**Kick-off: automated rail-mounted container gantry crane**

River ports and rail terminals are going over to unmanned stacking yards. They need a gantry crane with one cantilever that works a block with no driver on board, supervised from a control room. We plan for 30 cranes a year.

**Yard**
- Rails are QU80 (head 80 mm, height 130 mm), 35 m apart. Static wheel load is at most 250 kN without wind.
- Ten rows stand between the rails, 0.4 m apart and five high-cubes high. A sixth passes over them with 0.5 m to spare.
- The truck lane's middle is 7.5 m outside the near rail.
- The block is 200 m long, with 10 kV at one end. The crane runs on 400 V and draws at most 400 kW.

**Load**
- 41 t under the spreader, in 20 and 40 ft containers to ISO 668 with ISO 1161 corner fittings. The load's centre may lie 10% of its length off the middle.
- A 40 ft load passes the legs with 0.7 m free at each end.
- A hanging container must be impossible to release.

**Performance**
- Laden hoisting at 22 m/min; travel in both directions at 70 m/min; change of container length in 40 s.
- Set down within 50 mm. The load can be tilted 2° end to end and turned 4°, both ways.
- Under the laden trolley the cantilever sags by no more than 1/350 of the outreach.

**Site**
- Outdoors, −15 to 45 °C. Full speed in a 20 m/s wind; parked safely at 40 m/s.
- Stairs to ISO 14122-3.

**Cost:** at most €1.4 million a crane, ex works.

**Means:** our works has sheet-metal, machine and gear shops, heavy welding, tube bending and painting. Suppliers nearby cast, forge, mould, extrude and galvanise, and the crane trade's catalogues are open to us.

The designer's answer:

## What the yard fixes

Ten rows take 10 × 2.44 + 9 × 0.4 = 28 m of the 35 m span. Carrying one high-cube over five needs 6 × 2.896 + 0.5 = 17.9 m, so I set the spreader's highest place at 18.1 m over the rail.

I allow 16.5 t for headblock and spreader and 44 t for the trolley, in a crane of 267 t. The cases that decide sizes are:

- **Lift:** (41 + 16.5) t × 9.81 = 564 kN.
- **Near rail:** 101.5 t moves 8.3 m outside it.
- **Offset load:** 402 kN acts 1.22 m off the middle.
- **Wind along the rails at 20 m/s:** 250 Pa × 200 m² (one girder, two legs) × 1.6 = 80 kN. Half again for what stands behind, and 10 kN for trolley, house and load, make about 130 kN.

## Two girders with the container between them

The container lies along the rails, so it must pass between the legs. Legs and girders stand 14.6 m apart inside. With the spreader turned 5°, 0.85 m stays free beside the legs' flanges.

| Choice | Taken | Rejected, at the brief's limits |
|---|---|---|
| Girder depth | 2.8 m: 21 mm sag at 8.3 m outreach, 1/397 | 2.0 m: 45 mm, 1/183 |
| Trucks at a corner | three: 193 kN a wheel | two: 289 kN a wheel |
| Rope falls | eight: 71 kN each, 101 kN with an offset load, safety 5.4 | four: 202 kN with an offset load, safety 2.7 |

Sag is P·a²(L + a)/3EI with 498 kN on each girder and I = 1.13 × 10¹¹ mm⁴, the legs taken as plain supports and the clamped rail left out. Bending stress at the near leg is about 62 MPa. Both flanges are 15 mm thick. The cantilever tapers to 0.9 m at its tip.

## Sharing 236 t among twelve wheels

At full outreach the near rail carries 101.5 × 43.3/35 = 126 t of moving load and about 110 t of structure. At each corner an equalizer with arms of 1 m and 2 m rests on one truck and on a rocker with two, so six wheels share evenly. Pivots run in PTFE-lined bushes on hard-chromed pins.

One wheel set, 600 mm across, serves gantry and trolley: 28 wheels and 16 equal gearmotors. This follows from the cost aim. The trolley loads it most: 101.5 t on four wheels is 249 kN each, and 266 kN on one side with an offset load. Each bearing seat is open below, so a wheel drops out with its bearings.

## Moving in wind, and staying put

Each 18.5 kW gearmotor gives 120 N·m × 34.23 × 0.94 / 0.3 m = 12.9 kN at 81 m/min. Twelve give 154 kN. Wind and 18 kN of rolling resistance need 148 kN. Unladen, this asks for a friction of 0.12 at the driven wheels, so acceleration must be limited on wet rails. The trolley's four drives give 51 kN.

At 40 m/s the wind force is four times as high, about 520 kN. Two 200 kN rail clamps alone would not hold it. A storm pin on each sill drops into a ground socket and takes 500 kN. The two rails don't share the wind evenly, since the girders reach out past the near one. At 300 kN a pin's post sees 300 kN × 2.3 m / 4.16 × 10⁶ mm³ = 166 MPa, against 355 / 1.5 = 237 MPa.

## Lifting without a pendulum

Four ropes run from two drums, round sheaves on the headblock and back to the trolley. The eight falls are inclined, which resists sway. Two 132 kW motors drive one 56:1 reducer between the drums: 2 × 1,700 N·m × 56 × 0.94 = 179 kN·m, or 597 kN at the load, at 25 m/min. Four disc brakes of 2,500 N·m hold 3.3 times the load. With the spreader at its lowest, nearly three turns stay on each drum.

## Tilting, turning and changing length

A cradle hangs on a cross pin in the headblock and carries the spreader on a slewing bearing. One self-locking 400 kN screw actuator works each axis: 520 kN·m for tilt on a 1.3 m arm, 300 kN·m for turning on 0.75 m.

Two box beams slide out at each end. One chain loop draws both ends 3,066 mm in 30 s, with a single gearmotor. With an offset load the more heavily loaded beam carries 242 kN × 0.63 × 3.51 m = 532 kN·m, or 184 MPa in a 200 × 500 × 20 section. The acetal pad at the sleeve's mouth bears on the beam's corners at about 12 MPa.

## Locks that can't open in the air

The container hangs 16 mm below the soles. Only when the spreader has sunk onto it does it push up a landing pin, by 14 mm, at each corner. Until then the pin's collar stands in a notch of the lock's lever. A lock carries up to 121 kN, or 75 MPa in its M48 × 3 thread.

## Pieces and processes at 30 cranes a year

| Family | Material | Process | What it asks of the shape |
|---|---|---|---|
| Girders, legs, sills, trolley frame | S355 | plate cut, some folded, welded | plates stand out 20 mm for fillet welds |
| Sleeves, beams, posts | S355 | sawn hollow section | square ends |
| Wheels, 840 a year | 42CrMo4 | sand-cast, machined, hardened, ground | draft, cored groove |
| Bearing housings, 1,680 a year | S355 | drop-forged, turned | spigot and bearing seat in one chucking |
| Axles, pins, twistlocks | 42CrMo4 | turned; axle journals ground | lead-ins at shoulders |
| Slide pads, saddle pads | acetal | turned, routed | faced to the measured gap; one set-up |
| Railings, hoods, house walls and roof | S235 | tube sawn or bent, sheet cut and folded | folds with an inside radius of 4 thicknesses |

Truck seats and slewing-bearing seats are machined after welding. Reducer, motors, brakes, couplings, sheaves, actuators, rail clamps, buffers, rails and cabinets are bought. Split grooved shells, also bought, are welded onto plain rolled drums.

## Power and cables

A 50 mm trailing cable with optical fibres winds on a reel at the far sill. Between its 1.5 m core and 4.4 m rim there is room for 29 turns, about 269 m. Beyond about 11 turns, though, the cable rubs on the bracket of its roller guide. A 500 kVA transformer and the drives stand in a cooled house on that sill. Trunks run inside sills, legs and girders. Five cables loop to the trolley, and a 56-core pendant coils into a basket on the headblock.

## Erection and service

Trucks come first, then equalizers, sills, legs and girders, with 260 M30 bolts at the leg joints. End ties, the complete trolley, and the spreader with its ropes follow. A pipe frame over the girders carries a 3 t service hoist. The stairs are tied to a far leg.

## Check against the brief

| Target | Verdict |
|---|---|
| 35 m span, ten rows, lane at 7.5 m | met; trolley reaches 8.3 m outside and 33.1 m inside |
| One over five, 0.5 m free | met; 0.7 m with paving level with the rail's head |
| Wheel load 250 kN | met by estimate: 199 kN with an offset load, about 210 kN if the crane comes out at 290 t; to be weighed |
| 41 t, centred | 597 kN against 564 kN, or about 585 kN at the highest place, where the falls lean most; 4% is too little on an allowed 16.5 t, so the mass of headblock and spreader must be added up, and the motors' heating worked out, before release |
| 41 t, 10% off centre | missed slightly: that end's drum coupling sees 121 kN·m, and 124 at the highest place, against 120; both couplings must be a larger size, chosen for 124 kN·m with the maker's service factor |
| ISO 668 and 1161 containers | lock centres agree, 5,853 or 11,985 by 2,259 mm; fit across the width not shown: a lock's 58 mm nose has 2.75 mm a side in the 63.5 mm slot, and a container 5 mm narrow, as ISO 668 allows, takes 2.5 mm of it; the locks must float sideways |
| 0.7 m beside the legs | met, 0.85 m |
| 0.4 m between rows | met; guides stand out 0.17 m beyond the container |
| No release in the air | the landing pins' collars block the levers, but whether a 16 mm pin withstands the lock gearmotor's full torque must be worked out, then tested |
| 22 and 70 m/min, 40 s | met: 25 and 81 m/min, 30 s |
| Tilt 2°, turn 4° | ranges 2.5° and 5°; tilt missed by 3% with an offset load's heavy end 2° up (534 kN·m against 520); its actuator must move out to a 1.4 m arm, for 400 kN × 1.4 m = 560 kN·m, 5% in hand; pin friction and a load centre below mid-height must still be checked |
| Set down within 50 mm | to be tested |
| Sag 1/350 | 1/397 in bending, about 1/376 with shear in the webs and 1/353 off centre; the last is too close to call, so a frame calculation with the legs' give must settle it before the girders are cut, with thicker flanges if it falls short; to be measured |
| Wind 20 and 40 m/s | 4% and 40% in hand by estimate; the 4% proves nothing until the wind force is summed member by member, and above 154 kN the gearmotors must be larger; to be tested |
| 200 m block, 10 kV | missed: the reel has room for 269 m, but the roller guide's bracket is in the cable's way beyond about 11 turns and must be moved |
| 400 V, 400 kW | hoist and trolley take 338 kW at the shafts; hoist and gantry must not run at full power together; losses, fans and cooler must be added before this counts as met; to be measured |
| −15 to 45 °C | to be tested, once the house's cooler is checked against the heat of transformer and drives at 45 °C |
| ISO 14122-3 stairs | missed: 45°, steps of 212 by 212 mm and 0.6 m between rails comply, but the treads don't overlap by the 10 mm that the standard asks for, and the landings are 0.75 m deep up to their rails instead of 0.8 m; treads must be 222 mm deep, and landings and their rails 60 mm deeper, with each landing also reaching 10 mm under the first tread above it |
| €1.4 million | open until parts and hours are costed; served by the common wheel set, the single chain drive and the bought units |

Trade-offs I accept: the spreader has no quick coupling and comes off at the tilt pin, and only the wheel flanges guide the gantry, with 13 mm of play a side.

## Weak couplings, rigid locks, short treads

The model that follows doesn't yet have the changes to couplings, twistlocks, tilt arm, stairs and reel guide. All of them hold up its release: a load's end could drop, a lock could jam in its slot, someone could fall, a 10 kV cable could chafe through, and welded tilt brackets can't be altered later.

design.py (build123d, millimetres) builds the pieces and their assembly, and ends with product, the parts list, where each made piece names the folder of its shop programs. Its other words: bodies: what moves as one, the first standing still; joins: how the copies of a body hold; joints: a tree, each at 0 in the pose drawn; stops: copies that meet at the end of a range; loops: pins that close a linkage; couples: gears, screws, belts and cables; cables: drawn only; order: each copy with the way it comes from, and how far; show: about six seconds of the product at work; stands: false if it is held, hung or bolted down; mounted: what a wall, door or bench holds; carries: the load of its use; yearly: how many are made in a year; spec: the ratings, loads, sizes and flows of such a product; drives: what moves each axis; tools: tool points with their payload. Part 1 of 7:

FILE: design.py
"""Automated rail-mounted container gantry crane: 41 t under the spreader, 35 m span, one cantilever.

X runs along the ground rails, Y along the girders from the near rail, Z up.
"""
import math

from build123d import *


def corners(dx, dy, x=0, y=0):
    return [(x + i * dx, y + k * dy) for i, k in ((-1, -1), (1, -1), (1, 1), (-1, 1))]


def polar(radius, angle):
    return radius * math.cos(math.radians(angle)), radius * math.sin(math.radians(angle))


def ring_of(count, diameter, x=0, y=0, start=0.5):
    turns = [math.radians((k + start) * 360 / count) for k in range(count)]
    return [(x + diameter / 2 * math.cos(a), y + diameter / 2 * math.sin(a)) for a in turns]


def both_sides(half):
    """A symmetric outline from either half, given in order."""
    return [*half, *((-x, *rest) for x, *rest in reversed(half))]


def hoop_line(width, height):
    return both_sides([(-width / 2, 0), (-width / 2, height)])


def row(count, pitch, middle=0):
    return [middle + (k - (count - 1) / 2) * pitch for k in range(count)]


# Plates over 12 m are butt-welded to length before they are cut; here each is one blank
# Plate thicknesses
WEB, SKIN, FLANGE, HEAVY, PAD, SLAB = 10, 12, 15, 25, 30, 40
LAND = 20  # a plate stands out this far beside a fillet weld
SLIP = 0.4  # a cut hole is this much wider than the boss that is welded into it
FOLD = 4  # inside radius of a fold, in thicknesses
FACING, SHIM = 3, (80, 80, 5)  # a seat is faced this deep after welding; a unit is aligned on shims
CLEAR = {10: 11, 12: 13.5, 16: 17.5, 20: 22, 24: 26, 30: 33}  # clearance holes
PITCH = {3: 0.5, 10: 1.5, 12: 1.75, 16: 2, 20: 2.5, 24: 3, 30: 3.5, 36: 3, 48: 3}
HEXAGON = {10: (16, 6.4), 12: (18, 7.5), 16: (24, 10), 20: (30, 12.5), 24: (36, 15), 30: (46, 18.7)}  # ISO 4017, grade 10.9, preloaded with thread lock; no washers

# Main sizes
SPAN, CANTILEVER, TAIL = 35000, 13000, 2800
PORTAL_X = 7300  # inner faces of legs and girders
GIRDER_W, GIRDER_TOP, GIRDER_BOTTOM = 1200, 23500, 20700
SILL_L, SILL_W, SILL_TOP, SILL_BOTTOM = 18200, 1100, 3900, 2400
GROUND_RAIL = (130, 130, 80, 32)  # QU80: height, foot, head, web
TROLLEY_RAIL = (140, 114, 70, 14.5)  # P43
RAIL_X = PORTAL_X + WEB / 2  # the trolley rails lie over the inner webs
TROLLEY_Y, LOAD_Z = 3200, 15750
LIFT = 18100  # the spreader's highest place above the ground rail

# Wheel set, the same on gantry and trolley; Z is the axle, and the drive sits at +Z
WHEEL_D, WHEEL_FLANGE_D, WHEEL_W, TREAD_W = 600, 650, 150, 106
WHEEL_HUB_D, WHEEL_RIM_D, WHEEL_WEB, WHEEL_DRAFT, RIM_DRAFT, WEB_TAPER = 200, 500, 40, 8, 2, 15
WHEEL_BORE, WHEEL_PRESS, TREAD_STOCK = 120, 0.09, 2.5
FIXING_D, WHEEL_FIXINGS, WHEEL_FIXING_CIRCLE = 7, 8, 350  # holes that hold it down for cutting
FRAME_GAP = 260  # between the side plates
FRAME_FACE = FRAME_GAP / 2 + HEAVY
BEARING_BORE, BEARING_D, BEARING_W, BEARING_Z = 100, 180, 55, 115  # sealed spherical roller bearing BS2-2220
BEARING_END, BEARING_PRESS = BEARING_Z + BEARING_W, 0.03  # journals are m6
JOURNAL_D = BEARING_BORE + BEARING_PRESS
HOUSING_SEAT, HOUSING_D, HOUSING_FLANGE, HOUSING_CIRCLE, HOUSING_END = 220, 290, 22, 255, 192
SEAT_MOUTH, HOUSING_BOLT_TURN = BEARING_D + 4, 25  # each seat is open below, so that a wheel set drops out with its bearings
HOUSING_BOLTS = corners(*polar(HOUSING_CIRCLE / 2, HOUSING_BOLT_TURN))
SEAL_BORE, SEAL_D, SEAL_W, SEAL_PRESS = 80, 100, 10, 0.3  # DIN 3760
DRIVE_D, DRIVE_Z, DRIVE_L = 70, 280, 300  # the gearmotor's hollow shaft
DRIVE_MID = DRIVE_Z + DRIVE_L / 2
KEY_W, KEY_H, KEY_L, KEY_DEPTH, HUB_KEYWAY = 20, 12, 200, 7.5, 4.9  # DIN 6885
AXLE_CLIP = (67, 6.6, 2.5, 8.1)  # DIN 471: groove, width, thickness, lugs
TORQUE_ARM, TORQUE_FACE = 290, 310
GEARMOTOR_GLAND = (-400, 0, 640)
BUFFER_D, BUFFER_L, BUFFER_Z = 250, 250, 340
OIL_BUFFER_L, OIL_BUFFER_STROKE, BUFFER_PAD, BUFFER_BOLTS = 1150, 400, (240, 300), corners(80, 110)  # two take the gantry's 270 kJ at full speed
SWEEP_W, SWEEP_GAP = 150, 10  # each buffer's pad reaches down as a rail sweep, to this far over the rail's head
FRAME_END_H, FRAME_NOSE = 400, 380  # end plate: its height, and its outer face from the axle
FRAME_BOTTOM = 120  # the side plates above the rail's head
GUIDE_X, GUIDE_D, GUIDE_GAP = 395, 120, 1.5  # the trolley's side rollers; the gantry is guided by its wheels' flanges
GUIDE_Y = (TROLLEY_RAIL[2] + GUIDE_D) / 2 + GUIDE_GAP
GUIDE_STUD = (36, 100)  # thread, shoulder
TRAVEL_TORQUE, TRAVEL_RPM, TRAVEL_RATIO, GEAR_EFFICIENCY = 120, 1470, 34.23, 0.94  # 18.5 kW gearmotor, for a 20 m/s wind

# Pins, each locked by a keeper plate in its groove
PIN_D, PIN_PLAY, PIN_GROOVE, PIN_HEAD = 120, 0.3, 10, 30
KEEPER_L, KEEPER_W, KEEPER_BOLTS = 170, 60, row(2, 100)
BOSS_D, PIVOT_BUSH, BUSH_PRESS = 168, (2.5, 100), 0.08  # a bush's wall and length

# Runway: a part of the block's length, with its end stops
RUNWAY = 50000
STOP_W, STOP_H, STOP_L, STOP_ANCHORS = 300, 700, 600, corners(250, 110) + corners(150, 110)

# Travel gear: three trucks under each corner. Outlines are (x, height).
CORNER_X, TRUCK_PITCH, TRUCK_BASE = 8300, 2000, 840
TRUCK_PIN_Z, ROCKER_PIN_Z, CORNER_PIN_Z = 750, 1300, 2000
CORNER_PIN_D, CORNER_BOSS_D = 130, 194
FORK_GAP, BOSS_PLAY = 15, 1  # between a fork's cheek and the plate inside it
ROCKER_FACE, EQUALIZER_FACE = (FRAME_FACE + k * (FORK_GAP + HEAVY) for k in (1, 2))
CHEEK_FACE = EQUALIZER_FACE + FORK_GAP + SLAB
STOP_BUTTON_Z = 1550  # on each equalizer
TRUCK_BOSS, ROCKER_BOSS, EQUALIZER_BOSS = (BOSS_D, PIN_D, FRAME_FACE), (BOSS_D, PIN_D, ROCKER_FACE), (CORNER_BOSS_D, CORNER_PIN_D, EQUALIZER_FACE)
TRUCK_SPACER = (BOSS_D, PIN_D, EQUALIZER_FACE - ROCKER_FACE)
TRUCK_NOSE = TRUCK_BASE / 2 + FRAME_NOSE
TRUCK_SLOPE = [(TRUCK_NOSE + LAND, 580), (150, 790)]  # above the rail's head
ROCKER_SLOPE = [(1170, 1050), (250, 1480)]
ROCKER_BELLY = [(500, 850, 150), (830, 620, 60), (1170, 620, 60)]
EQUALIZER_LONG, EQUALIZER_SHORT = [(2170, 1050), (300, 2220)], [(-300, 2220), (-1200, 1650)]
EQUALIZER_BELLY = [(-1200, 1150, 60), (-800, 1150, 60), (-500, 1280, 200), (600, 1280, 400), (1830, 620, 60), (2170, 620, 60)]
GUARD_TUBE, GUARD_Z = (60.3, 3.6, 150), 550
GUARD_LINE = [(-720, -FRAME_FACE), (-720, -720), (720, -720), (720, -FRAME_FACE)]
GANTRY_TRAVEL = RUNWAY / 2 - CORNER_X - TRUCK_PITCH - TRUCK_NOSE - PAD - OIL_BUFFER_L

# Sill beams
SILL_MID, SILL_WEB_H = (SILL_TOP + SILL_BOTTOM) / 2, SILL_TOP - SILL_BOTTOM - 2 * FLANGE
SILL_DIAPHRAGMS, CORNER_DIAPHRAGMS = (244, 2450, 4900, PORTAL_X), row(2, 300, CORNER_X)  # in each half
MANHOLE, HATCH_D, SILL_HATCH_X = (560, 800, 250), 600, 6100
CABLE_HOLE, MOTOR_DUCT, SILL_JUNCTION_X = 260, (7800, -410), -6750
VENT = 22  # in the end plate of each closed box
LEG_FOOT = SILL_L / 2 - PORTAL_X
FLANGE_RIM, FLANGE_PITCH = 110, 200  # a joint flange stands out this far, with M30 bolts halfway, about this far apart
CLAMP_POST, CLAMP_TOP, CLAMP_PLATE, CLAMP_BOLTS = (500, 500, 12), 1100, (1100, 640), corners(490, 260)
CLAMP_GUSSET, CLAMP_GUSSET_Y = (280, 400), row(2, 400)
SIGN_SIZE, SIGN_X = (2400, 1100, 3), 3500
SILL_BOXES, HANGER_TUBE, HANGER_L, HANGER_FOOT = (-2700, 1400), (100, 100, 8), 600, (360, 160)
BOX_BOLTS = [(x, 0) for x in row(2, 280)]
SILL_BOX_Y, SILL_BOX_TOP = -400, SILL_BOTTOM - HANGER_L - WEB
SILL_LAMPS, SILL_CAMERAS = [(-4300, 550), (6300, 550)], [(-7500, -120), (-4700, -290)]  # from the middle of the outer web
BELLY_CAMERAS = [(-3000, SILL_BOX_Y), (3500, SILL_BOX_Y)]
SCANNER_Z = -400  # on each end plate, from its middle
ALARM_Z = 200  # a travel alarm above each scanner

# Storm pins: behind each rail clamp, a pin drops into a socket at the parking place and holds 500 kN
STORM_POST, STORM_PAD, STORM_FLANGE = (600, 300, 16), (1200, 1400, LAND), (820, 440)
STORM_Y, STORM_TOP, STORM_UNIT_Z = (SILL_W + STORM_POST[1]) / 2 + LAND, SILL_MID + STORM_PAD[1] / 2 - 2 * LAND, (220, 700)
STORM_BOLTS, STORM_DUCT = [(x, y) for x in row(2, STORM_POST[0] + FLANGE_RIM) for y in row(4, 110)], (700, 150)
STORM_PIN_D, STORM_STROKE, STORM_SOCKET = 130, 150, (250, 40, 140)

# Legs. They narrow upward along the rails and widen along the girders; a head is its (front, back) from the rail.
LEG_Z = SILL_TOP + 2 * SLAB
LEG_H = GIRDER_BOTTOM - 2 * SLAB - LEG_Z
NEAR_HEAD, FAR_HEAD = (-1300, SILL_W / 2), (-1400, 1400)
LEG_BAY, LEG_LADDER = 3300, (400, 3000)
LEG_DIAPHRAGMS, LEG_LADDERS = row(4, LEG_BAY, LEG_H / 2), row(5, LEG_BAY, LEG_H / 2)

# Girders
GIRDER_X, GIRDER_END = PORTAL_X + GIRDER_W / 2, SPAN + TAIL
GIRDER_L, GIRDER_MID = CANTILEVER + GIRDER_END, (GIRDER_END - CANTILEVER) / 2
TIP_DEPTH, TAPER = 900, (-11700, -8200)
WEB_TOP, WEB_BOTTOM, TIP_BOTTOM = GIRDER_TOP - FLANGE, GIRDER_BOTTOM + FLANGE, GIRDER_TOP - TIP_DEPTH + FLANGE
WEB_PLATE, BOTTOM_PLATE, TOP_PLATE = 10000, (SPAN + 2 * TAIL) / 4, GIRDER_L / 5  # five plates to a length, butt-welded
KEEL = [(-CANTILEVER, TIP_BOTTOM), (TAPER[0], TIP_BOTTOM), (TAPER[1], WEB_BOTTOM), (GIRDER_END - 4 * BOTTOM_PLATE, WEB_BOTTOM)]
RAIL_LEDGE = 150  # the top flange reaches in under the rail
GIRDER_INSIDE, TOP_W = GIRDER_W - 2 * WEB, RAIL_LEDGE + GIRDER_W + LAND
GIRDER_DIAPHRAGMS = [*row(3, 2250, -5800), *NEAR_HEAD, *row(13, 2350, 17075), *(SPAN + y for y in FAR_HEAD)]
STIFFENER_W, STIFFENER_Z, STIFFENER_Y = 120, (21500, 22750), (TAPER[1], GIRDER_END - 200)
TROUGH_X, TROUGH_L, TROUGH = PORTAL_X - RAIL_LEDGE + TOP_W / 2, 5800, (260, 120, 3)
LOOP_CABLES = ((50, -85), (50, -28), (45, 27), (28, 71), (14, 100))  # diameter and lane where they leave a girder
FRAME_CABLES = ((14, 0), (10, -30), (10, 30))
TRANSIT_Y = 125  # from the girder's middle, beside a diaphragm
TROLLEY_STOPS = (-11950, 36750)
TAIL_HATCH_Y, TAIL_BUTTON_Y = TOP_PLATE / 2 - 850, TOP_PLATE / 2 - 300  # on the last top plate
CLIP_PITCH, CLIP_COUNT = 600, 81

# End ties
TIE_W, TIE_PLATE = 660, (860, 820)
TIE_Y = (TIE_PLATE[0] / 2 + LAND - CANTILEVER, GIRDER_END - LAND - TIE_PLATE[0] / 2)
TIE_L, TIE_WEB_H = 2 * (PORTAL_X - PAD - HEAVY), TIP_DEPTH - 2 * FLANGE
TIE_BOLTS = [(x, y) for x in row(2, TIE_W + FLANGE_RIM) for y in row(3, 300)]

# Railings: panels of five posts
PANEL_L, PANEL_PITCH, POST_PITCH = 4600, 4615, 923
POST_TUBE, POST_H = (40, 40, 3), 1130
HANDRAIL, RAIL_HEIGHTS, TOE_BOARD = (42.4, 2.6), (600, 1100), (10, 100)
HANDRAIL_BEND = 100
END_HOOP_W, HOOP_FOOT = 940, 1010
END_HOOP = hoop_line(END_HOOP_W, 1120)
WIDE, NARROW, GATE, GUARD_GAP = 1480, 450, 530, 60  # hoops with a toe and a knee board close the short edges
GUARD_BEND, GUARD_BOARD_Z = 3 * POST_TUBE[0], (TOE_BOARD[1] / 2, RAIL_HEIGHTS[0])
BUTTON_POST, BUTTON_Z = (100, 1100, 20), 1040

# Trolley, from the middle of its rails' heads
TROLLEY_BASE, CARRIAGE_MIDDLE = 6000, 4000
CARRIAGE_NOSE = TROLLEY_BASE / 2 + FRAME_NOSE
TROLLEY_RANGE = [y + side * (CARRIAGE_NOSE + BUFFER_L) - TROLLEY_Y for side, y in zip((1, -1), TROLLEY_STOPS)]
DECK_Z, DECK, BED = 760, (14200, 4400, WEB), (7000, 3500)
BED_Z = DECK_Z + HEAVY
CROSS_Y, CROSS_W, CROSS_END = 1350, 700, RAIL_X - FRAME_FACE  # cross girders
CROSS_KEEL = [(LAND - CROSS_END, 180), (-4500, -300), (4500, -300), (CROSS_END - LAND, 180)]
CROSS_TOP = DECK_Z - FLANGE
REDUCER_FEET_X, TAIL_X = 570, 2990
BEARER_TUBE, BEARER_X = (200, 400, 10), (-TAIL_X, -REDUCER_FEET_X, REDUCER_FEET_X, TAIL_X)
SCANNER_X, RANGER_X, TOW_ARM_L, PENDANT_DROP, PENDANT_D = 3800, 4200, 800, 300, 45
LIMIT_MARKS, LIMIT_SWITCH_Z = (200, 2500), (30 - TROLLEY_RAIL[0], 250)  # magnets stop and slow the trolley this far before each buffer
BOARDING_STEPS, DECK_BUTTON_AT = (165, 470), (6800, 1750)

ROPE_D, ROPE_PITCH, ROPE_TURNS, WOUND_TURNS = 28, 31, 13, 10
DRUM_D, DRUM_WALL, DRUM_L, DRUM_X, DRUM_FLANGE_D = 1200, 30, 1500, 2000, 1300  # DRUM_D is over the rope's middle
BARREL_D, GROOVE_R, GROOVE_DEPTH, SHELL_X = 1160, 15, 10, 300
HOIST_Z, HOIST_PER_DEGREE = 1600, -math.pi * DRUM_D / 360 / 2  # two falls a rope
STAGES = ((152, 608), (216, 864), (340, 1190))  # pitch diameters of pinion and wheel
HOIST_RATIO = math.prod(wheel / pinion for pinion, wheel in STAGES)
SHAFT_Y = [sum(sum(stage) for stage in STAGES[k:]) / 2 - DRUM_D / 2 for k in range(4)]  # input to output
SHAFT_D, STAGE_X = (100, 130, 180, 220), ((150, 260), (-260, -120), (-100, 130))
REDUCER_W, REDUCER_FOOT, HUB_PRESS = 330, 60, 0.04
REDUCER_BOLTS = [(x, y) for x in row(2, 2 * REDUCER_FEET_X) for y in row(3, 850)]
DRUM_BOLTS, DRUM_FACE, DRUM_PILOT, PILOT_PLAY = ring_of(12, 520), DRUM_L / 2 + SLAB, 100, 0.06
STUB_D, INNER_DISC = 180, 360  # the stub shaft stands in the tail disc, and in a second disc this far inside
STUB_COLLAR, STUB_NECK, STUB_FILLETS = 200, 160, (16, 2)  # its 75 kN bend no section by more than 36 MPa
COUPLING_FLANGE, DISC_X, DISC_D, DISC_T = 35, 800, 630, 30
MOTOR_H, MOTOR_X, MOTOR_BOLTS = 355, 1900, corners(315, 305)
BRAKE_BOLTS, FOOT = [(x, 400) for x in row(2, 220)], 35
MOTOR_STOOL, BRAKE_STOOL, TAIL_STOOL = (1000, 900), (1260, 320), (900, 260)  # width over the legs, length
TAIL_H, TAIL_D, TAIL_BOLTS = 200, 120, [(0, y) for y in row(2, 440)]
HOOD_X, HOOD_Z = (-380, 480), (-580, 500)  # a hood over each brake disc and coupling, from the disc's middle
HOOD_BOLTS, HOOD_DUCTS = [(x, -530) for x in row(2, 200)], [(0, 0), (250, -300)]
HOOD_LINE = both_sides([(BRAKE_STOOL[0] / 2, z) for z in HOOD_Z])
DRUM_GUARD_LINE, DRUM_GUARD_H = both_sides([(DRUM_L / 2 + 30, 400), (DRUM_L / 2 + 30, 200)]), 1400  # before the ropes' nips
HOIST_TORQUE, HOIST_RPM = 1700, 743  # 132 kW motor
CABINET_X, CABINET = -6200, (1400, 700, 1750)
ANCHOR_Y, ANCHOR_Z, ANCHOR_PIN, ANCHOR_W, ANCHOR_DROP = 1950, 300, 60, 70, 420
ANCHOR_CLIP, ANCHOR_CLIP_Z = (57, 5.8, 2, 7.4), -ANCHOR_W / 2 - HEAVY - 3

# ISO 668 container and ISO 1161 corner fittings
BOX_L, BOX_W, BOX_H = 12192, 2438, 2896
LOCK_X, LOCK_X_SHORT, LOCK_Y = 11985 / 2, 5853 / 2, 2259 / 2
FITTING, SLOT, FITTING_ROOF = (178, 162, 118), (124.5, 63.5), 28.5
TELESCOPE, SET_DOWN = LOCK_X - LOCK_X_SHORT, 4000
LOCK_GAP = 16  # the container hangs this far under the soles; once it is landed, the heads turn free
HOIST_RANGE = [LOAD_Z - GROUND_RAIL[0] - LIFT, LOAD_Z - 2400]

# Headblock, from the middle of the spreader's soles
TRIM, SKEW = 2.5, 5
TRIM_Z, HEAD_TUBE, HEAD_BEAM_Y = 1600, (200, 400, 20), 355
HEAD_TOP, HEAD_FACE = TRIM_Z + HEAD_TUBE[1] / 2, HEAD_BEAM_Y + HEAD_TUBE[0] / 2
SHEAVE_D, SHEAVE_Y, SHEAVE_Z, SHEAVE_W, SHEAVE_HUB, SHEAVE_RIM = 720, 750, 2400, 76, 64, 790
SHEAVE_BEARING, SHEAVE_PIN_PLAY = (PIN_D, 180, 80), 0.05  # SL04 5024, on an f6 pin
SHEAVE_SPACER, SNAP_RING = (145, PIN_D + SLIP, 8), (176, 188, 4)
SHEAVE_GAP = SHEAVE_BEARING[2] + 2 * SHEAVE_SPACER[2] + SLIP
ROPE_GUARD_T, ROPE_GUARD_GAP, ROPE_GUARD_ARC = 8, 8, 140  # it keeps a slack rope in its groove
SHEAVE_FORK = SHEAVE_GAP + 2 * HEAVY
CRADLE_FACE = HEAD_BEAM_Y - HEAD_TUBE[0] / 2 - FORK_GAP
CRADLE_BOSS = (BOSS_D, PIN_D, CRADLE_FACE, 2 * BOSS_PLAY)
ACTUATOR_L, ACTUATOR_PIN, ACTUATOR_EYE, ACTUATOR_PUSH = 1000, 50, 60, 400000
ACTUATOR_ROD, ACTUATOR_MOTOR_X = 90, 215
ACTUATOR_CLIP, LUG_GAP, LUG_H = (47, 5.1, 2, 6.9), ACTUATOR_EYE + BOSS_PLAY, 120
LUG_FACE = LUG_GAP / 2 + HEAVY
BASKET_D, BASKET_H, BASKET_T, BASKET_CORE = 1160, 650, 4, (324, 4, 1000)

# Spreader
SLEEVE, SLEEVE_Z, SLEEVE_Y = (250, 550, 10), 525, (620, -370)
BEAM, BEAM_L = (200, 500, 20), 5350
END_IN, END_OUT = 225, 115  # the end beam's faces from its twistlocks
SLEEVE_L, SPREADER_TOP = 2 * (LOCK_X_SHORT - END_IN), SLEEVE_Z + SLEEVE[1] / 2
PAD_D, PAD_H, PAD_SPIGOT = 140, 14.6, 40  # slide pads; each set is faced to its sleeve's measured gap
SADDLE, SADDLE_RELIEF, SADDLE_PEGS = (380, 180, 25), (84, 2), row(2, 160)  # a saddle pad bears on the beam's corners, next to its webs
TAIL_PADS = [200 + at for at in SADDLE_PEGS]  # from the beam's tail: a saddle pad's pegs on top, two slide pads below
SIDE_PADS = (120, 2160)
STRAP_W, STRAP_X = 400, (570, 2480)  # the saddle pads over the outer strap stay in the sleeve, so that the beam's flanges are whole where it bends most
SPREADER_DECK = (2800, 1800)
RING_Z, RING_H, RING_D = SPREADER_TOP + PAD, 125, (800, 950, 1100)  # slewing bearing: bore, raceway, outside
RING_SEAT_D, SEAT_Z = (700, 940), RING_Z + PAD - FACING
SPREADER_SEAT, CRADLE_SEAT = (RING_D[0] - SLIP, RING_D[1]), (RING_D[1] - WEB, RING_D[2] + SLIP)  # faced rings, whose edges centre the bearing
RING_BOLTS = (ring_of(24, 860), ring_of(28, 1040))  # for a load whose middle lies 10% of its length off
SEAT_FIXINGS = ring_of(8, 745)  # holes that hold a seat down for facing
INNER_RING_H, CRADLE_Z = 95, SEAT_Z + RING_H + SLAB - FACING
CHAIN_PITCH, CHAIN_ROLLER, CHAIN_INSIDE, CHAIN_PLATE = 38.1, 25.4, 25.4, (33, 11)  # 24B-1
TEETH, CHAIN_RUN, CHAIN_Z = 18, 116, 694
SPROCKET_D, SPROCKET_X, SPROCKET_BORE = CHAIN_PITCH / math.sin(math.pi / TEETH), CHAIN_RUN * CHAIN_PITCH / 2, 70
SPROCKET_HUB, SPROCKET_CLIP_Z, SPROCKET_TIP = 60, -HEAVY / 2 - AXLE_CLIP[2], -24  # from the chain's middle
CHAIN_PER_DEGREE = TEETH * CHAIN_PITCH / 360
SHELF, SHELF_BOLTS, SHELF_HOLE, CHAIN_TAKE_UP = (600, 1450), corners(170, 160), 100, 18
SHELF_TOP = SPREADER_TOP + HEAVY
ROD_TUBE, ROD_Y, DOG_X, DOG_L = (80, 160, 8), 190, TELESCOPE / 2, 190
DOG_STOP, DOG_STOP_AT, DOG_STOP_BOLTS = (120, 60, SLAB), (DOG_X + DOG_L / 2 + 60, CHAIN_Z + 20), row(4, 28)  # unbolted to draw an end out for new pads
SOLE_HALF, CORNER_RIB = 101, (20, 125)  # two ribs carry each sole beside its twistlock
END_EDGE = [(900, 150), (1000, SLAB), (LOCK_Y + SOLE_HALF, SLAB), (LOCK_Y + SOLE_HALF, 330), (800, SPREADER_TOP)]
END_MID, END_ROOM = (END_OUT - END_IN) / 2, END_IN + END_OUT - 2 * FLANGE
LOCK_D, LOCK_HEAD, LOCK_TIP, LOCK_THREAD = 50, (104, 56), -106, 48
LOCK_FILLET, LOCK_LINER = 3, (60, 100)
LOCK_NECK, LOCK_NOSE = -FITTING_ROOF - LOCK_GAP, 58  # the head's bearing face; the bush's nose centres the lock in its slot
BUSH_D, BUSH_TOP, THRUST_T, NUT_H = 110, 120, 10, 48
THRUST_WASHER = (90, LOCK_D, THRUST_T)
LEVER_Z, LEVER_R, LEVER_BORE, LEVER_FLATS, LEVER_TAPPING = 180, (100, 160), 36, 28, 24
LEVER_T, LEVER_TURN, LEVER_PLAY, LINK_W, LINK_PIN, LINK_HOLE = 20, 135, 0.6, 36, 16, 16.2
LOCK_SHELF_Z, LOCK_DRIVE_BOLTS = 300, [(0, y) for y in row(2, 220)]
LANDING_AT, LANDING_STROKE, LANDING_TOP = (72, 55), 14, 172  # over the corner fitting, beside its slot
BLOCK_D, BLOCK_Z, LEVER_CAM_D = 50, LEVER_Z + LEVER_T + 2 - LANDING_STROKE, 154  # until it has landed, the pin's collar stands in a notch of the lever
GUIDE_LINE, GUIDE_W, GUIDE_AT = [(END_OUT + 120, -380), (END_OUT, -170), (END_OUT, 300)], 220, 1050
GUIDE_BOLTS, GUIDE_RIB = corners(65, 80, 0, 170), 100
SIDE_GUIDE_LINE, SIDE_GUIDE_BOLTS = [(SOLE_HALF + 120, -380), (SOLE_HALF, -170), (SOLE_HALF, 165)], corners(65, 35, 0, 105)

# Cradle, between headblock and spreader
TRIM_ARM, TRIM_PIN_Z, SKEW_ARM, SKEW_Z = 1300, CRADLE_Z + 170, 750, CRADLE_Z + 95
BRIDGE_Z = TRIM_PIN_Z + ACTUATOR_L + LUG_H
BRIDGE_LINE, BRIDGE_W = [(HEAD_BEAM_Y, HEAD_TOP), (HEAD_BEAM_Y, BRIDGE_Z), (-HEAD_BEAM_Y, BRIDGE_Z), (-HEAD_BEAM_Y, HEAD_TOP)], 400
BRIDGE_RIB, SHELF_RIB, TRIM_RIBS = 170, 130, row(2, 120, TRIM_ARM)
TRIM_SHELF_Z, TRIM_SHELF_HALF = TRIM_PIN_Z - LUG_H - SLAB, CRADLE_FACE - HEAVY
TRIM_STOP_X, TRIM_STOP = 1800, (1240, 505)  # the headblock meets these just past the end of the trim
SKEW_POST, SKEW_POST_TOP = (200, 200, 12), CRADLE_Z + 200
SKEW_POST_X = row(2, ACTUATOR_L + 2 * LUG_H + SKEW_POST[0], -ACTUATOR_L / 2)  # on the spreader, and on the cradle

# U frame with the service hoist
FRAME_Y, FRAME_TOP, FRAME_PIPE, ELBOW_R = 24900, 30200, (711, 10), 711
FRAME_HALF = PORTAL_X + GIRDER_W + SKIN  # to the elbows' mouths
FRAME_PIPE_L = 2 * FRAME_HALF / 3  # one length for the posts, and three for the beam
FRAME_FOOT = FRAME_TOP - 2 * ELBOW_R - FRAME_PIPE_L
TRACK_X, TRACK_Z, TRACK_W = (5400, 8500), 29340, 150
CAGE_X, CAGE_Z, CAGE, SERVICE_HOIST_X = 7650, 27650, (1900, 900, 5), 7600
CAGE_POSTS, CAGE_POST_TOP = corners(780, 360, CAGE_X), 29800
CAGE_LINE = both_sides([(CAGE[1] / 2, 120), (CAGE[1] / 2, 0)])[::-1]
CAGE_RAIL = corners(-CAGE[0] / 2, CAGE_POSTS[2][1] + (POST_TUBE[1] + HANDRAIL[0]) / 2)
MAST_X = (8100, -7000)
LADDER_L, LADDER_W, LADDER_BAR, RUNG_D, RUNGS = 5100, 450, (10, 60), 25, row(17, 300)
LADDER_AT, LADDER_Z = (-350, -480), -450  # from the right post's middle
PLATFORM_Y, PLATFORM_BRACKETS = FRAME_Y - 1200, row(2, 1100)  # at the ladder's foot

STAIR_X, FLIGHTS, RISERS, STEP, STAIR_W, LANE = -10000, 7, 13, 212, 670, 790  # ISO 14122-3
STAIR_RISE, STAIR_RUN = RISERS * STEP, (RISERS - 1) * STEP
FLOOR, SHEET = 8, 3  # floor plates, folded sheet
LANDING, LANDING_RAIL, KERB = (1600, 930), (770, 770), (4, 100)
STAIR_TIE_Y = (1500, 2100)  # where a tie to the leg holds each landing
SIDE_RAIL_MITRE = (LANDING_RAIL[1] - HANDRAIL[0]) / 2
STAIR_POSTS, STAIR_POST_H, STAIR_RAIL_L = row(2, STAIR_RUN - 200, STAIR_RUN / 2), 1180, 3400
STAIR_FOOT = GIRDER_TOP - FLIGHTS * STAIR_RISE  # under the lowest floor
STAIR_COLUMN, STAIR_BEAM, STAIR_FLOOR_L = (120, 120, 6), (150, 250, 8), 4700
COLUMN_X, COLUMN_Y = row(2, LADDER_W + STAIR_BEAM[0]), STAIR_RUN / 2 + LANDING_RAIL[1] + (HANDRAIL[0] + STAIR_COLUMN[1]) / 2
GANGWAY = -STAIR_X - PORTAL_X - GIRDER_W + 100  # from the stairs' middle onto the girder

# Electrical house, in the far sill's frame
HOUSE_X, HOUSE_L, HOUSE_W, HOUSE_H, PORCH_END = 1500, 8000, 2400, 2800, 9200
WALL_PANELS = 6  # a long wall is butt-welded from panels with one rib each
WALL_PANEL_W = HOUSE_L / WALL_PANELS
HOUSE_Y, HOUSE_Z, PORCH_EDGE = (SILL_W - HOUSE_W) / 2, SILL_TOP + SKIN, -SILL_W / 2 - FLANGE_RIM - LAND
HOUSE_BRACKETS = [*row(5, 2500, 2750), 8450]
DOOR, DOOR_Y, COOLER = (900, 2050), -650, (1400, 900, 450)
SWITCHGEAR, TRANSFORMER, DRIVE_PANEL, CONTROL_PANEL = (700, 900, 2000), (2100, 1200, 2000), (2800, 700, 2100), (1400, 700, 2100)
LINE_UP = ((SWITCHGEAR, -1950), (TRANSFORMER, -450), (DRIVE_PANEL, 2150), (CONTROL_PANEL, 4400))
HOUSE_DUCTS = (1500, 4000)  # down into the sill, under the two panels
INLET_Z = 400  # of the 10 kV cable in the end wall

# Cable reel
REEL_X, REEL_Y, REEL_H, REEL_D, REEL_CORE, REEL_GAP = -5800, -1000, 450, 4400, 1500, 56
REEL_Z, REEL_HUB, REEL_RIM, SPOKES, SPOKE_START = SILL_TOP + PAD + REEL_H, (1200, 20), (50, 6), 12, 300
REEL_FACE = REEL_GAP / 2 + POST_TUBE[1] + REEL_HUB[1]  # the spokes guide the cable, and the hub discs lie outside them
SPOKE_L = math.sqrt((REEL_D / 2 - REEL_RIM[1]) ** 2 - (POST_TUBE[0] / 2) ** 2) - SPOKE_START
REEL_BOLTS, REEL_FEET, REEL_FLANGE = ring_of(6, 400), corners(330, 250), 30
REEL_CORE_ARC = 330  # open where the cable goes in to the shaft
TRAILING_D, REEL_TURNS, HORN_R = 50, 8, 750
HORN_X, HORN_Z = REEL_X + REEL_CORE / 2 + (REEL_TURNS + 0.5) * TRAILING_D, 950
HORN_BOLTS = [(y, HORN_Z + 120) for y in row(2, 160)]

# Junction boxes and the spreader's signal board
JUNCTION, JUNCTION_BOLTS = (600, 450, 200), [(x, 0) for x in row(2, 650)]
SPREADER_JUNCTION, BOARD_BOX_AT, SIGNAL_AT = (-1000, -560), (800, -600), (1250, -800)
BOARD, BOARD_HOLES, BOARD_Z = (110, 70, 1.6), corners(50, 30), 14
BOARD_BOX, BOARD_BOX_BOLTS, GLAND_Z = (200, 180, 80), [(x, 0) for x in row(2, 240)], 45
TERMINAL_X, TERMINAL_Y = row(4, 22), 28  # inputs along +Y; supply and lamps along -Y
EARTH_LEAD, EARTH_LUG = 170, (-80, 0, 35)  # from a boss to its cabinet's wall, and to its lug's mouth


# ---- Features that many pieces share. Plates and sections lie evenly about their own XY plane.
X, Y, Z = Vector(1, 0, 0), Vector(0, 1, 0), Vector(0, 0, 1)


def outline(points, plane=Plane.XY):
    """A sketch through corners (x, y) or (x, y, radius)."""
    with BuildSketch(plane) as sketch:
        with BuildLine():
            Polyline(*[tuple(p[:2]) for p in points], close=True)
        make_face()
        for x, y, radius in (p for p in points if len(p) == 3):
            fillet(sketch.vertices().sort_by_distance((x, y, 0))[0], radius)
    return sketch.sketch


def blank(points, thick, plane=Plane.XY, mode=Mode.ADD):
    extrude(outline(points, plane), amount=thick / 2, both=True, mode=mode)


def turned(points, mode=Mode.ADD):
    """A body about Z from its half section, as (radius, z)."""
    revolve(outline(points, Plane.XZ), Axis.Z, mode=mode)


def holes(diameter, points, plane=Plane.XY, depth=2000):
    with Locations(*[plane.location * Pos(x, y) for x, y in points]):
        Cylinder(diameter / 2, 2 * depth, mode=Mode.SUBTRACT)


def window(width, height, radius, x=0, y=0):
    with BuildSketch() as opening:
        with Locations((x, y)):
            RectangleRounded(width, height, radius)
    extrude(opening.sketch, amount=SLAB, both=True, mode=Mode.SUBTRACT)


def block(xs, ys, zs, mode=Mode.ADD):
    with Locations((sum(xs) / 2, sum(ys) / 2, sum(zs) / 2)):
        Box(*(abs(b - a) for a, b in (xs, ys, zs)), mode=mode)


def barrel(diameter, start, end, plane=Plane.XY, at=(0, 0), mode=Mode.ADD):
    with Locations(plane.location * Pos(*at, (start + end) / 2)):
        Cylinder(diameter / 2, abs(end - start), mode=mode)


def pipe(diameter, wall, length):
    with BuildSketch() as section:
        Circle(diameter / 2)
        Circle(diameter / 2 - wall, mode=Mode.SUBTRACT)
    extrude(section.sketch, amount=length / 2, both=True)


def hollow_section(width, height, wall, length):
    with BuildSketch() as section:
        RectangleRounded(width, height, 2 * wall)
        RectangleRounded(width - 2 * wall, height - 2 * wall, wall, mode=Mode.SUBTRACT)
    extrude(section.sketch, amount=length / 2, both=True)


def fold_faces(line, thick):
    """Both faces of a folded plate, whose metal lies to the right of the line."""
    ways = [(Vector(b) - Vector(a)).normalized() for a, b in zip(line, line[1:])]
    near, far = [], []
    for point, before, after in zip(line, ways[:1] + ways, ways + ways[-1:]):
        other = Vector(point) + (before + after).cross(Z) * thick / (1 + before.dot(after))
        turn = before.cross(after).Z
        inside, outside = ((FOLD * thick,), ((FOLD + 1) * thick,)) if abs(turn) > 1e-6 else ((), ())
        near.append((*point, *(inside if turn > 0 else outside)))
        far.append((other.X, other.Y, *(outside if turn > 0 else inside)))
    return near, far


def folded(line, thick, width):
    near, far = fold_faces(line, thick)
    blank(far + near[::-1], width)


def bent_tube(line, diameter, wall, radius):
    with BuildLine() as path:
        FilletPolyline(*line, radius=radius)
    with BuildSketch(Plane((*line[0], 0), x_dir=Z, z_dir=Vector(line[1]) - Vector(line[0]))) as section:
        Circle(diameter / 2)
        Circle(diameter / 2 - wall, mode=Mode.SUBTRACT)
    sweep(section.sketch, path.wire())


def make_bolt(size, length):
    flats, head = HEXAGON[size]
    with BuildPart() as bolt:
        with BuildSketch():
            RegularPolygon(flats / 2, 6, major_radius=False)
        extrude(amount=head)
        barrel(size, -length, 0)
    return bolt.part


def make_circlip(groove, width, thick, lug):
    with BuildPart() as clip:
        with BuildSketch():
            with Locations((0, 0.2 * width)):
                Circle(groove / 2 + 0.8 * width)
            Rectangle(2.4 * lug, groove / 2 + lug, align=(Align.CENTER, Align.MAX))
            Circle(groove / 2, mode=Mode.SUBTRACT)
            Rectangle(lug, groove, align=(Align.CENTER, Align.MAX), mode=Mode.SUBTRACT)
        extrude(amount=thick)
    return clip.part


# ---- Wheel sets
def wheel_dish(side, stock=0):
    """The cast recess between hub and rim on one side, from the hub outward; the web thickens toward both."""
    face, web, root = side * (WHEEL_W / 2 + stock), side * WHEEL_WEB / 2, side * (WHEEL_WEB / 2 + WEB_TAPER)
    slope = math.tan(math.radians(WHEEL_DRAFT))
    lean, hub, rim = (WHEEL_W / 2 - abs(root)) * slope, WHEEL_HUB_D / 2, WHEEL_RIM_D / 2
    return [(hub - stock * slope, face), (hub + lean, root), (hub + 1.5 * WEB_TAPER, web), (rim - 1.5 * WEB_TAPER, web), (rim - lean, root), (rim + stock * slope, face)]


def wheel_rim(stock=0):
    """The cast outside, with its draft from the parting in the middle."""
    slope = math.tan(math.radians(RIM_DRAFT))
    return [(WHEEL_FLANGE_D / 2 + (TREAD_W / 2 - abs(z)) * slope, z) for z in row(3, WHEEL_W / 2 + stock)]


def wheel_groove():
    """The cored room between the flanges, whose flanks open outward."""
    root, reach = WHEEL_D / 2 + TREAD_STOCK, WHEEL_FLANGE_D - WHEEL_D
    mouth = TREAD_W / 2 + reach * math.tan(math.radians(WHEEL_DRAFT))
    return [(root, -TREAD_W / 2), (root + reach, -mouth), (root + reach, mouth), (root, TREAD_W / 2)]


def make_wheel():
    bore, tread, face = WHEEL_BORE / 2, WHEEL_D / 2, WHEEL_W / 2
    with BuildPart() as wheel:  # cast near its shape, since the lathe can't swing a forging
        turned([(bore, 1 - face), (bore + 1, -face), *wheel_dish(-1), *wheel_rim(), *wheel_dish(1)[::-1], (bore + 1, face), (bore, face - 1)])
        turned([(tread, -TREAD_W / 2), *wheel_groove(), (tread, TREAD_W / 2)], Mode.SUBTRACT)
        holes(FIXING_D, ring_of(WHEEL_FIXINGS, WHEEL_FIXING_CIRCLE))
    return wheel.part


def shaft_line(start, *lands):
    """The half section of a shaft from lands (diameter, end); each end and shoulder has a 1 mm lead-in."""
    line = []
    for before, (diameter, end), after in zip([0, *(d for d, _ in lands)], lands, [*(d for d, _ in lands[1:]), 0]):
        r = diameter / 2
        line += [(r - 1, start), (r, start + 1)] if before < diameter else [(r, start)]
        line += [(r, end - 1), (r - 1, end)] if after < diameter else [(r, end)]
        start = end
    return [(0, line[0][1]), *line, (0, start)]


def bore_line(diameter, start, end):
    """A bore with a lead-in at each mouth."""
    r = diameter / 2
    return [(0, start), (r + 1, start), (r, start + 1), (r, end - 1), (r + 1, end), (0, end)]


def ring_lines(outside, bore, thick):
    return shaft_line(0, (outside, thick)), bore_line(bore, 0, thick)


def make_ring(*size):
    outside, bore = ring_lines(*size)
    with BuildPart() as ring:
        turned(outside)
        turned(bore, Mode.SUBTRACT)
    return ring.part


def axle_line(driven):
    """Journal, collar, wheel seat, shoulder, journal; a driven axle goes on through the seal into the gearmotor."""
    middle = [(JOURNAL_D, -BEARING_Z), (WHEEL_BORE + 8, -WHEEL_W / 2), (WHEEL_BORE + WHEEL_PRESS, WHEEL_W / 2), (WHEEL_BORE - 4, BEARING_Z), (JOURNAL_D, BEARING_END + 2)]
    return shaft_line(-BEARING_END - 2, *middle, *([(SEAL_BORE, DRIVE_Z), (DRIVE_D, DRIVE_Z + DRIVE_L + 12)] if driven else []))


def clip_groove(clip, z):
    """A circlip's groove from z on: its diameter, start and end."""
    return clip[0], z, z + clip[2] + 0.15


def groove(diameter, start, end):
    turned([(diameter / 2, start), (diameter, start), (diameter, end), (diameter / 2, end)], Mode.SUBTRACT)


def make_idle_axle():
    with BuildPart() as axle:
        turned(axle_line(False))
    return axle.part


def make_driven_axle():
    with BuildPart() as axle:
        turned(axle_line(True))
        groove(*clip_groove(AXLE_CLIP, DRIVE_Z + DRIVE_L))
        with BuildSketch(Plane.XZ.offset(KEY_DEPTH - DRIVE_D / 2)):
            with Locations((0, DRIVE_MID)):
                SlotOverall(KEY_L, KEY_W, rotation=90)
        extrude(amount=-KEY_H, mode=Mode.SUBTRACT)
    return axle.part


def housing_outside():
    spigot, flange = HOUSING_SEAT - 0.06, FRAME_FACE + HOUSING_FLANGE
    return shaft_line(BEARING_Z - 3, (spigot, FRAME_FACE), (HOUSING_D, flange), (BEARING_D + 20, HOUSING_END))[1:-1]


def housing_inside():
    """From the mouth: lead-in, bearing seat with 0.5 of float, shoulder, grease room."""
    seat, mouth, shoulder = BEARING_D / 2, BEARING_Z - 3, BEARING_END + 0.5
    return [(seat + 1, mouth), (seat, mouth + 1), (seat, shoulder), (seat - 7, shoulder), (seat - 7, BEARING_END + 6)]


def seal_seat():
    seat, floor = SEAL_D / 2, HOUSING_END - SEAL_W
    return [(seat + 1, HOUSING_END), (seat, HOUSING_END - 1), (seat, floor), (seat - 6, floor), (seat - 6, BEARING_END + 6)]


def make_bearing_housing():
    with BuildPart() as housing:
        turned(housing_outside() + seal_seat() + housing_inside()[::-1])
        holes(CLEAR[16], HOUSING_BOLTS)
    return housing.part


def race_line(bore, outside, width, gap):
    """Where a bearing's rollers meet its outer ring."""
    land, track = outside / 2 - (outside - bore) / 5 + gap, outside / 2 - (outside - bore) / 8 + gap
    return [(land, -width / 2), (land, 5 - width / 2), (track, -width / 6), (track, width / 6), (land, width / 2 - 5), (land, width / 2)]


def make_inner_ring(bore, outside, width):
    with BuildPart() as ring:  # with its two rows of rollers
        turned([(bore / 2, -width / 2), *race_line(bore, outside, width, 0), (bore / 2, width / 2)])
    return ring.part


def make_outer_ring(bore, outside, width):
    with BuildPart() as ring:
        turned([(outside / 2, -width / 2), (outside / 2, width / 2), *race_line(bore, outside, width, 0.1)[::-1]])
    return ring.part


def make_axle_seal():
    lip, seat = SEAL_BORE / 2, (SEAL_D + SEAL_PRESS) / 2
    with BuildPart() as seal:
        turned([(lip, 2), (lip + 3, 2), (lip + 3, SEAL_W - 2), (seat - 2, SEAL_W - 2), (seat - 2, 0), (seat, 0), (seat, SEAL_W), (lip, SEAL_W)])
    return seal.part


def make_sealing_cap():
    with BuildPart() as cap:
        barrel(SEAL_D + SEAL_PRESS, 0, SEAL_W)
        barrel(SEAL_D - 5, 0, SEAL_W - 2.5, mode=Mode.SUBTRACT)
    return cap.part


def make_axle_key():
    with BuildPart() as key:
        with BuildSketch(Plane.XZ):
            SlotOverall(KEY_L, KEY_W, rotation=90)
        extrude(amount=-KEY_H)
    return key.part


def finned(diameter, start, end, plane, at, fins=20):
    """A motor's ribbed frame."""
    with BuildSketch(plane.offset(start)) as ribs:
        with Locations(at):
            Circle(0.44 * diameter)
            with PolarLocations(0.45 * diameter, fins, start_angle=180 / fins):
                Rectangle(0.1 * diameter, 0.025 * diameter)
    extrude(ribs.sketch, amount=end - start)


def make_travel_gearmotor():
    with BuildPart() as case:
        blank([(-270, -170, 30), (-100, -215), (200, -215, 90), (200, 215, 90), (-100, 215), (-270, 170, 30)], DRIVE_L - 20, Plane.XY.offset(DRIVE_MID))
        barrel(340, -300, -270, Plane.YZ, (0, DRIVE_MID))  # motor flange
        finned(350, -720, -300, Plane.YZ, (0, DRIVE_MID))
        barrel(345, -950, -720, Plane.YZ, (0, DRIVE_MID))  # cowl over brake and fan
        barrel(90, -1010, -950, Plane.YZ, (0, DRIVE_MID))  # encoder
        block((GEARMOTOR_GLAND[0] - 180, GEARMOTOR_GLAND[0]), (-80, 80), (DRIVE_MID + 80, GEARMOTOR_GLAND[2] + 40))  # terminal box
        block((190, TORQUE_ARM + 45), (-45, 45), (TORQUE_FACE - 30, TORQUE_FACE))  # torque arm
        barrel(70, FRAME_FACE, TORQUE_FACE, at=(TORQUE_ARM, 0))
        holes(CLEAR[24], [(TORQUE_ARM, 0)])
        holes(95.2, [(0, 0)])
        barrel(350, DRIVE_MID - 40.2, DRIVE_MID + 40.2, mode=Mode.SUBTRACT)  # room of the output gear
    return case.part


def make_travel_gearmotor_shaft():
    with BuildPart() as shaft:
        barrel(95, DRIVE_Z, DRIVE_Z + DRIVE_L)
        barrel(330, DRIVE_MID - 40, DRIVE_MID + 40)  # output gear
        holes(DRIVE_D, [(0, 0)])
        block((-KEY_W / 2, KEY_W / 2), (0, DRIVE_D / 2 + HUB_KEYWAY), (DRIVE_Z, DRIVE_Z + DRIVE_L), Mode.SUBTRACT)
    return shaft.part


def make_buffer():
    r = BUFFER_D / 2
    with BuildPart() as buffer:
        turned([(0, -HEAVY), (12, -HEAVY), (12, 0), (r, 0), (r, BUFFER_L - 60), (r - 30, BUFFER_L), (0, BUFFER_L)])
    return buffer.part


def make_oil_buffer():
    cylinder = OIL_BUFFER_L - OIL_BUFFER_STROKE - 60
    with BuildPart() as buffer:  # drawn as one piece, with its plunger out
        block(*(row(2, size) for size in BUFFER_PAD), (0, HEAVY))
        barrel(160, HEAVY, cylinder)
        barrel(120, cylinder, OIL_BUFFER_L - 60)
        barrel(180, OIL_BUFFER_L - 60, OIL_BUFFER_L)
        holes(CLEAR[24], BUFFER_BOLTS)
    return buffer.part


def make_buffer_pad():
    side, top = (size / 2 for size in BUFFER_PAD)
    with BuildPart() as pad:
        blank(both_sides([(SWEEP_W / 2, SWEEP_GAP - BUFFER_Z), (side, -top), (side, top)]), PAD)
        holes(24, BUFFER_BOLTS)
    return pad.part


def axle_holes(axles, seat):
    """Housing seats and their tapped holes in a side plate, with a torque arm's hole beyond each axle."""
    for x in axles:
        holes(seat, [(x, WHEEL_D / 2)])
        block(row(2, SEAT_MOUTH, x), (0, WHEEL_D / 2), row(2, HEAVY), Mode.SUBTRACT)
        holes(16, [(x + dx, WHEEL_D / 2 + dy) for dx, dy in HOUSING_BOLTS])
        holes(24, [(x + math.copysign(TORQUE_ARM, x), WHEEL_D / 2)])


def make_frame_end():
    with BuildPart() as end:
        Box(FRAME_GAP, FRAME_END_H, PAD)
        holes(24, [(0, 0)])
    return end.part


def make_guide_bracket():
    with BuildPart() as bracket:
        Box(130, 2 * (FRAME_FACE + FLANGE), SLAB)
        holes(GUIDE_STUD[0], [(0, y) for y in row(2, 2 * GUIDE_Y)])
    return bracket.part


def make_guide_roller():
    head = SLAB - FRAME_BOTTOM
    with BuildPart() as roller:
        barrel(GUIDE_STUD[0], 0, SLAB)
        barrel(GUIDE_STUD[1], head, 0)
        barrel(GUIDE_D, head - 36, head)
    return roller.part


# ---- Pins
def pin_line(diameter, over, play=PIN_PLAY):
    """A pin through a fork that measures this much over its cheeks."""
    return shaft_line(-over / 2 - 10, (diameter - play, over / 2 + PIN_HEAD))


def pin_groove(diameter, over):
    return diameter - 2 * PIN_GROOVE, over / 2, over / 2 + SKIN + 0.4


def make_pin(diameter, over, play=PIN_PLAY):
    with BuildPart() as pin:
        turned(pin_line(diameter, over, play))
        groove(*pin_groove(diameter, over))
    return pin.part


def keeper_rise(diameter):
    return diameter / 2 - PIN_GROOVE + 1 + KEEPER_W / 2


def pin_holes(diameter, points):
    """Bores for pins, each with its keeper's tapped holes above it."""
    holes(diameter, points)
    holes(16, [(x + dx, y + keeper_rise(diameter)) for x, y in points for dx in KEEPER_BOLTS])


def make_keeper():
    with BuildPart() as keeper:
        Box(KEEPER_L, KEEPER_W, SKIN)
        fillet(keeper.edges().filter_by(Axis.Z), 6)
        holes(CLEAR[16], [(x, 0) for x in KEEPER_BOLTS])
    return keeper.part


# ---- Runway
def make_rail(section, length):
    height, foot, head, web = section
    with BuildPart() as rail:
        blank(both_sides([(foot / 2, 0), (foot / 2, 14), (foot / 2 - 20, 14), (web / 2, 32), (web / 2, height - 45), (head / 2, height - 35), (head / 2, height - 6),
                          (head / 2 - 6, height)]), length)
    return rail.part


def make_stop_base():
    with BuildPart() as base:
        Box(STOP_L + 2 * HEAVY, STOP_W + 2 * LAND, SLAB)
        holes(CLEAR[30], STOP_ANCHORS)  # for the foundation's anchors
    return base.part


def make_stop_face():
    with BuildPart() as face:
        blank(both_sides([(STOP_W / 2, 0), (STOP_W / 2, STOP_H, 40)]), HEAVY)
    return face.part


def make_stop_gusset():
    with BuildPart() as gusset:
        blank([(0, 0), (STOP_L, 0), (STOP_L, 150), (STOP_L / 2, STOP_H - LAND), (0, STOP_H - LAND)], HEAVY)
    return gusset.part


# ---- Trucks and equalizers
def make_truck_side(seat=HOUSING_SEAT):
    with BuildPart() as side:
        blank(both_sides([(TRUCK_NOSE + LAND, FRAME_BOTTOM), *TRUCK_SLOPE]), HEAVY)
        axle_holes(row(2, TRUCK_BASE), seat)
        holes(BOSS_D + SLIP, [(0, TRUCK_PIN_Z - GROUND_RAIL[0])])
    return side.part


def make_cover(slope, face):
    """The plate that closes a sloping edge between two side plates."""
    with BuildPart() as cover:
        Box(round(math.dist(*slope), -1) - 80, 2 * (face - HEAVY), WEB)
    return cover.part


def boss_lines(outside, pin, face, play=BOSS_PLAY):
    end = face + FORK_GAP - play / 2
    return shaft_line(-end, (outside, end)), bore_line(pin + 2 * PIVOT_BUSH[0], -end, end)


def make_boss(*size):
    """A tube through both side plates, bored for two bushes; its ends are the thrust faces."""
    outside, bore = boss_lines(*size)
    with BuildPart() as boss:
        turned(outside)
        turned(bore, Mode.SUBTRACT)
    return boss.part


def make_bush(bore, wall, length):
    with BuildPart() as bush:
        pipe(bore + 2 * wall + BUSH_PRESS, wall + BUSH_PRESS / 2, length)
    return bush.part


def make_truck_cover():
    return make_cover(TRUCK_SLOPE, FRAME_FACE)


def make_truck_boss():
    return make_boss(*TRUCK_BOSS)


def make_drive_guard():
    with BuildPart() as guard:
        bent_tube(GUARD_LINE, *GUARD_TUBE)
    return guard.part


def make_rocker_side():
    with BuildPart() as side:
        blank(both_sides(ROCKER_BELLY + ROCKER_SLOPE), HEAVY)
        pin_holes(PIN_D, [(x, TRUCK_PIN_Z) for x in row(2, TRUCK_PITCH)])
        holes(BOSS_D + SLIP, [(0, ROCKER_PIN_Z)])
    return side.part


def make_rocker_cover():
    return make_cover(ROCKER_SLOPE, ROCKER_FACE)


def make_rocker_boss():
    return make_boss(*ROCKER_BOSS)

def make_equalizer_side():
    with BuildPart() as side:  # arms of 1 : 2, so that three trucks share the load evenly
        blank(EQUALIZER_BELLY + EQUALIZER_LONG + EQUALIZER_SHORT, HEAVY)
        pin_holes(PIN_D, [(-TRUCK_PITCH / 2, ROCKER_PIN_Z), (TRUCK_PITCH, TRUCK_PIN_Z)])
        holes(CORNER_BOSS_D + SLIP, [(0, CORNER_PIN_Z)])
        holes(16, [(0, STOP_BUTTON_Z)])
    return side.part


def make_equalizer_long_cover():
    return make_cover(EQUALIZER_LONG, EQUALIZER_FACE)


def make_equalizer_short_cover():
    return make_cover(EQUALIZER_SHORT, EQUALIZER_FACE)


def make_equalizer_boss():
    return make_boss(*EQUALIZER_BOSS)


def make_truck_spacer():
    return make_ring(*TRUCK_SPACER)


def make_truck_pin():
    return make_pin(PIN_D, 2 * ROCKER_FACE)


def make_equalizer_pin():
    return make_pin(PIN_D, 2 * EQUALIZER_FACE)


def make_corner_pin():
    return make_pin(CORNER_PIN_D, 2 * CHEEK_FACE)


# ---- Sill beams
def make_sill_bottom():
    with BuildPart() as bottom:
        Box(SILL_L, SILL_W + 2 * LAND, FLANGE)
        holes(200, [(x, MOTOR_DUCT[1]) for x in row(2, 2 * MOTOR_DUCT[0])])  # cables to the motors,
        holes(60, [(150, 150), STORM_DUCT, *((x, SILL_BOX_Y) for x in SILL_BOXES)])  # the rail clamp, the storm pin and the boxes
        holes(16, BELLY_CAMERAS)
    return bottom.part


def make_sill_top(ducts):
    with BuildPart() as top:
        Box(SILL_L, SILL_W + 2 * LAND, FLANGE)
        for x in row(2, SILL_L - LEG_FOOT):
            window(LEG_FOOT - 600, SILL_W - 400, 200, x)  # into the legs
        for x in ducts:
            holes(CABLE_HOLE, [(x, 0)])
    return top.part


def make_near_sill_top():
    return make_sill_top([])


def make_far_sill_top():
    return make_sill_top(HOUSE_DUCTS)
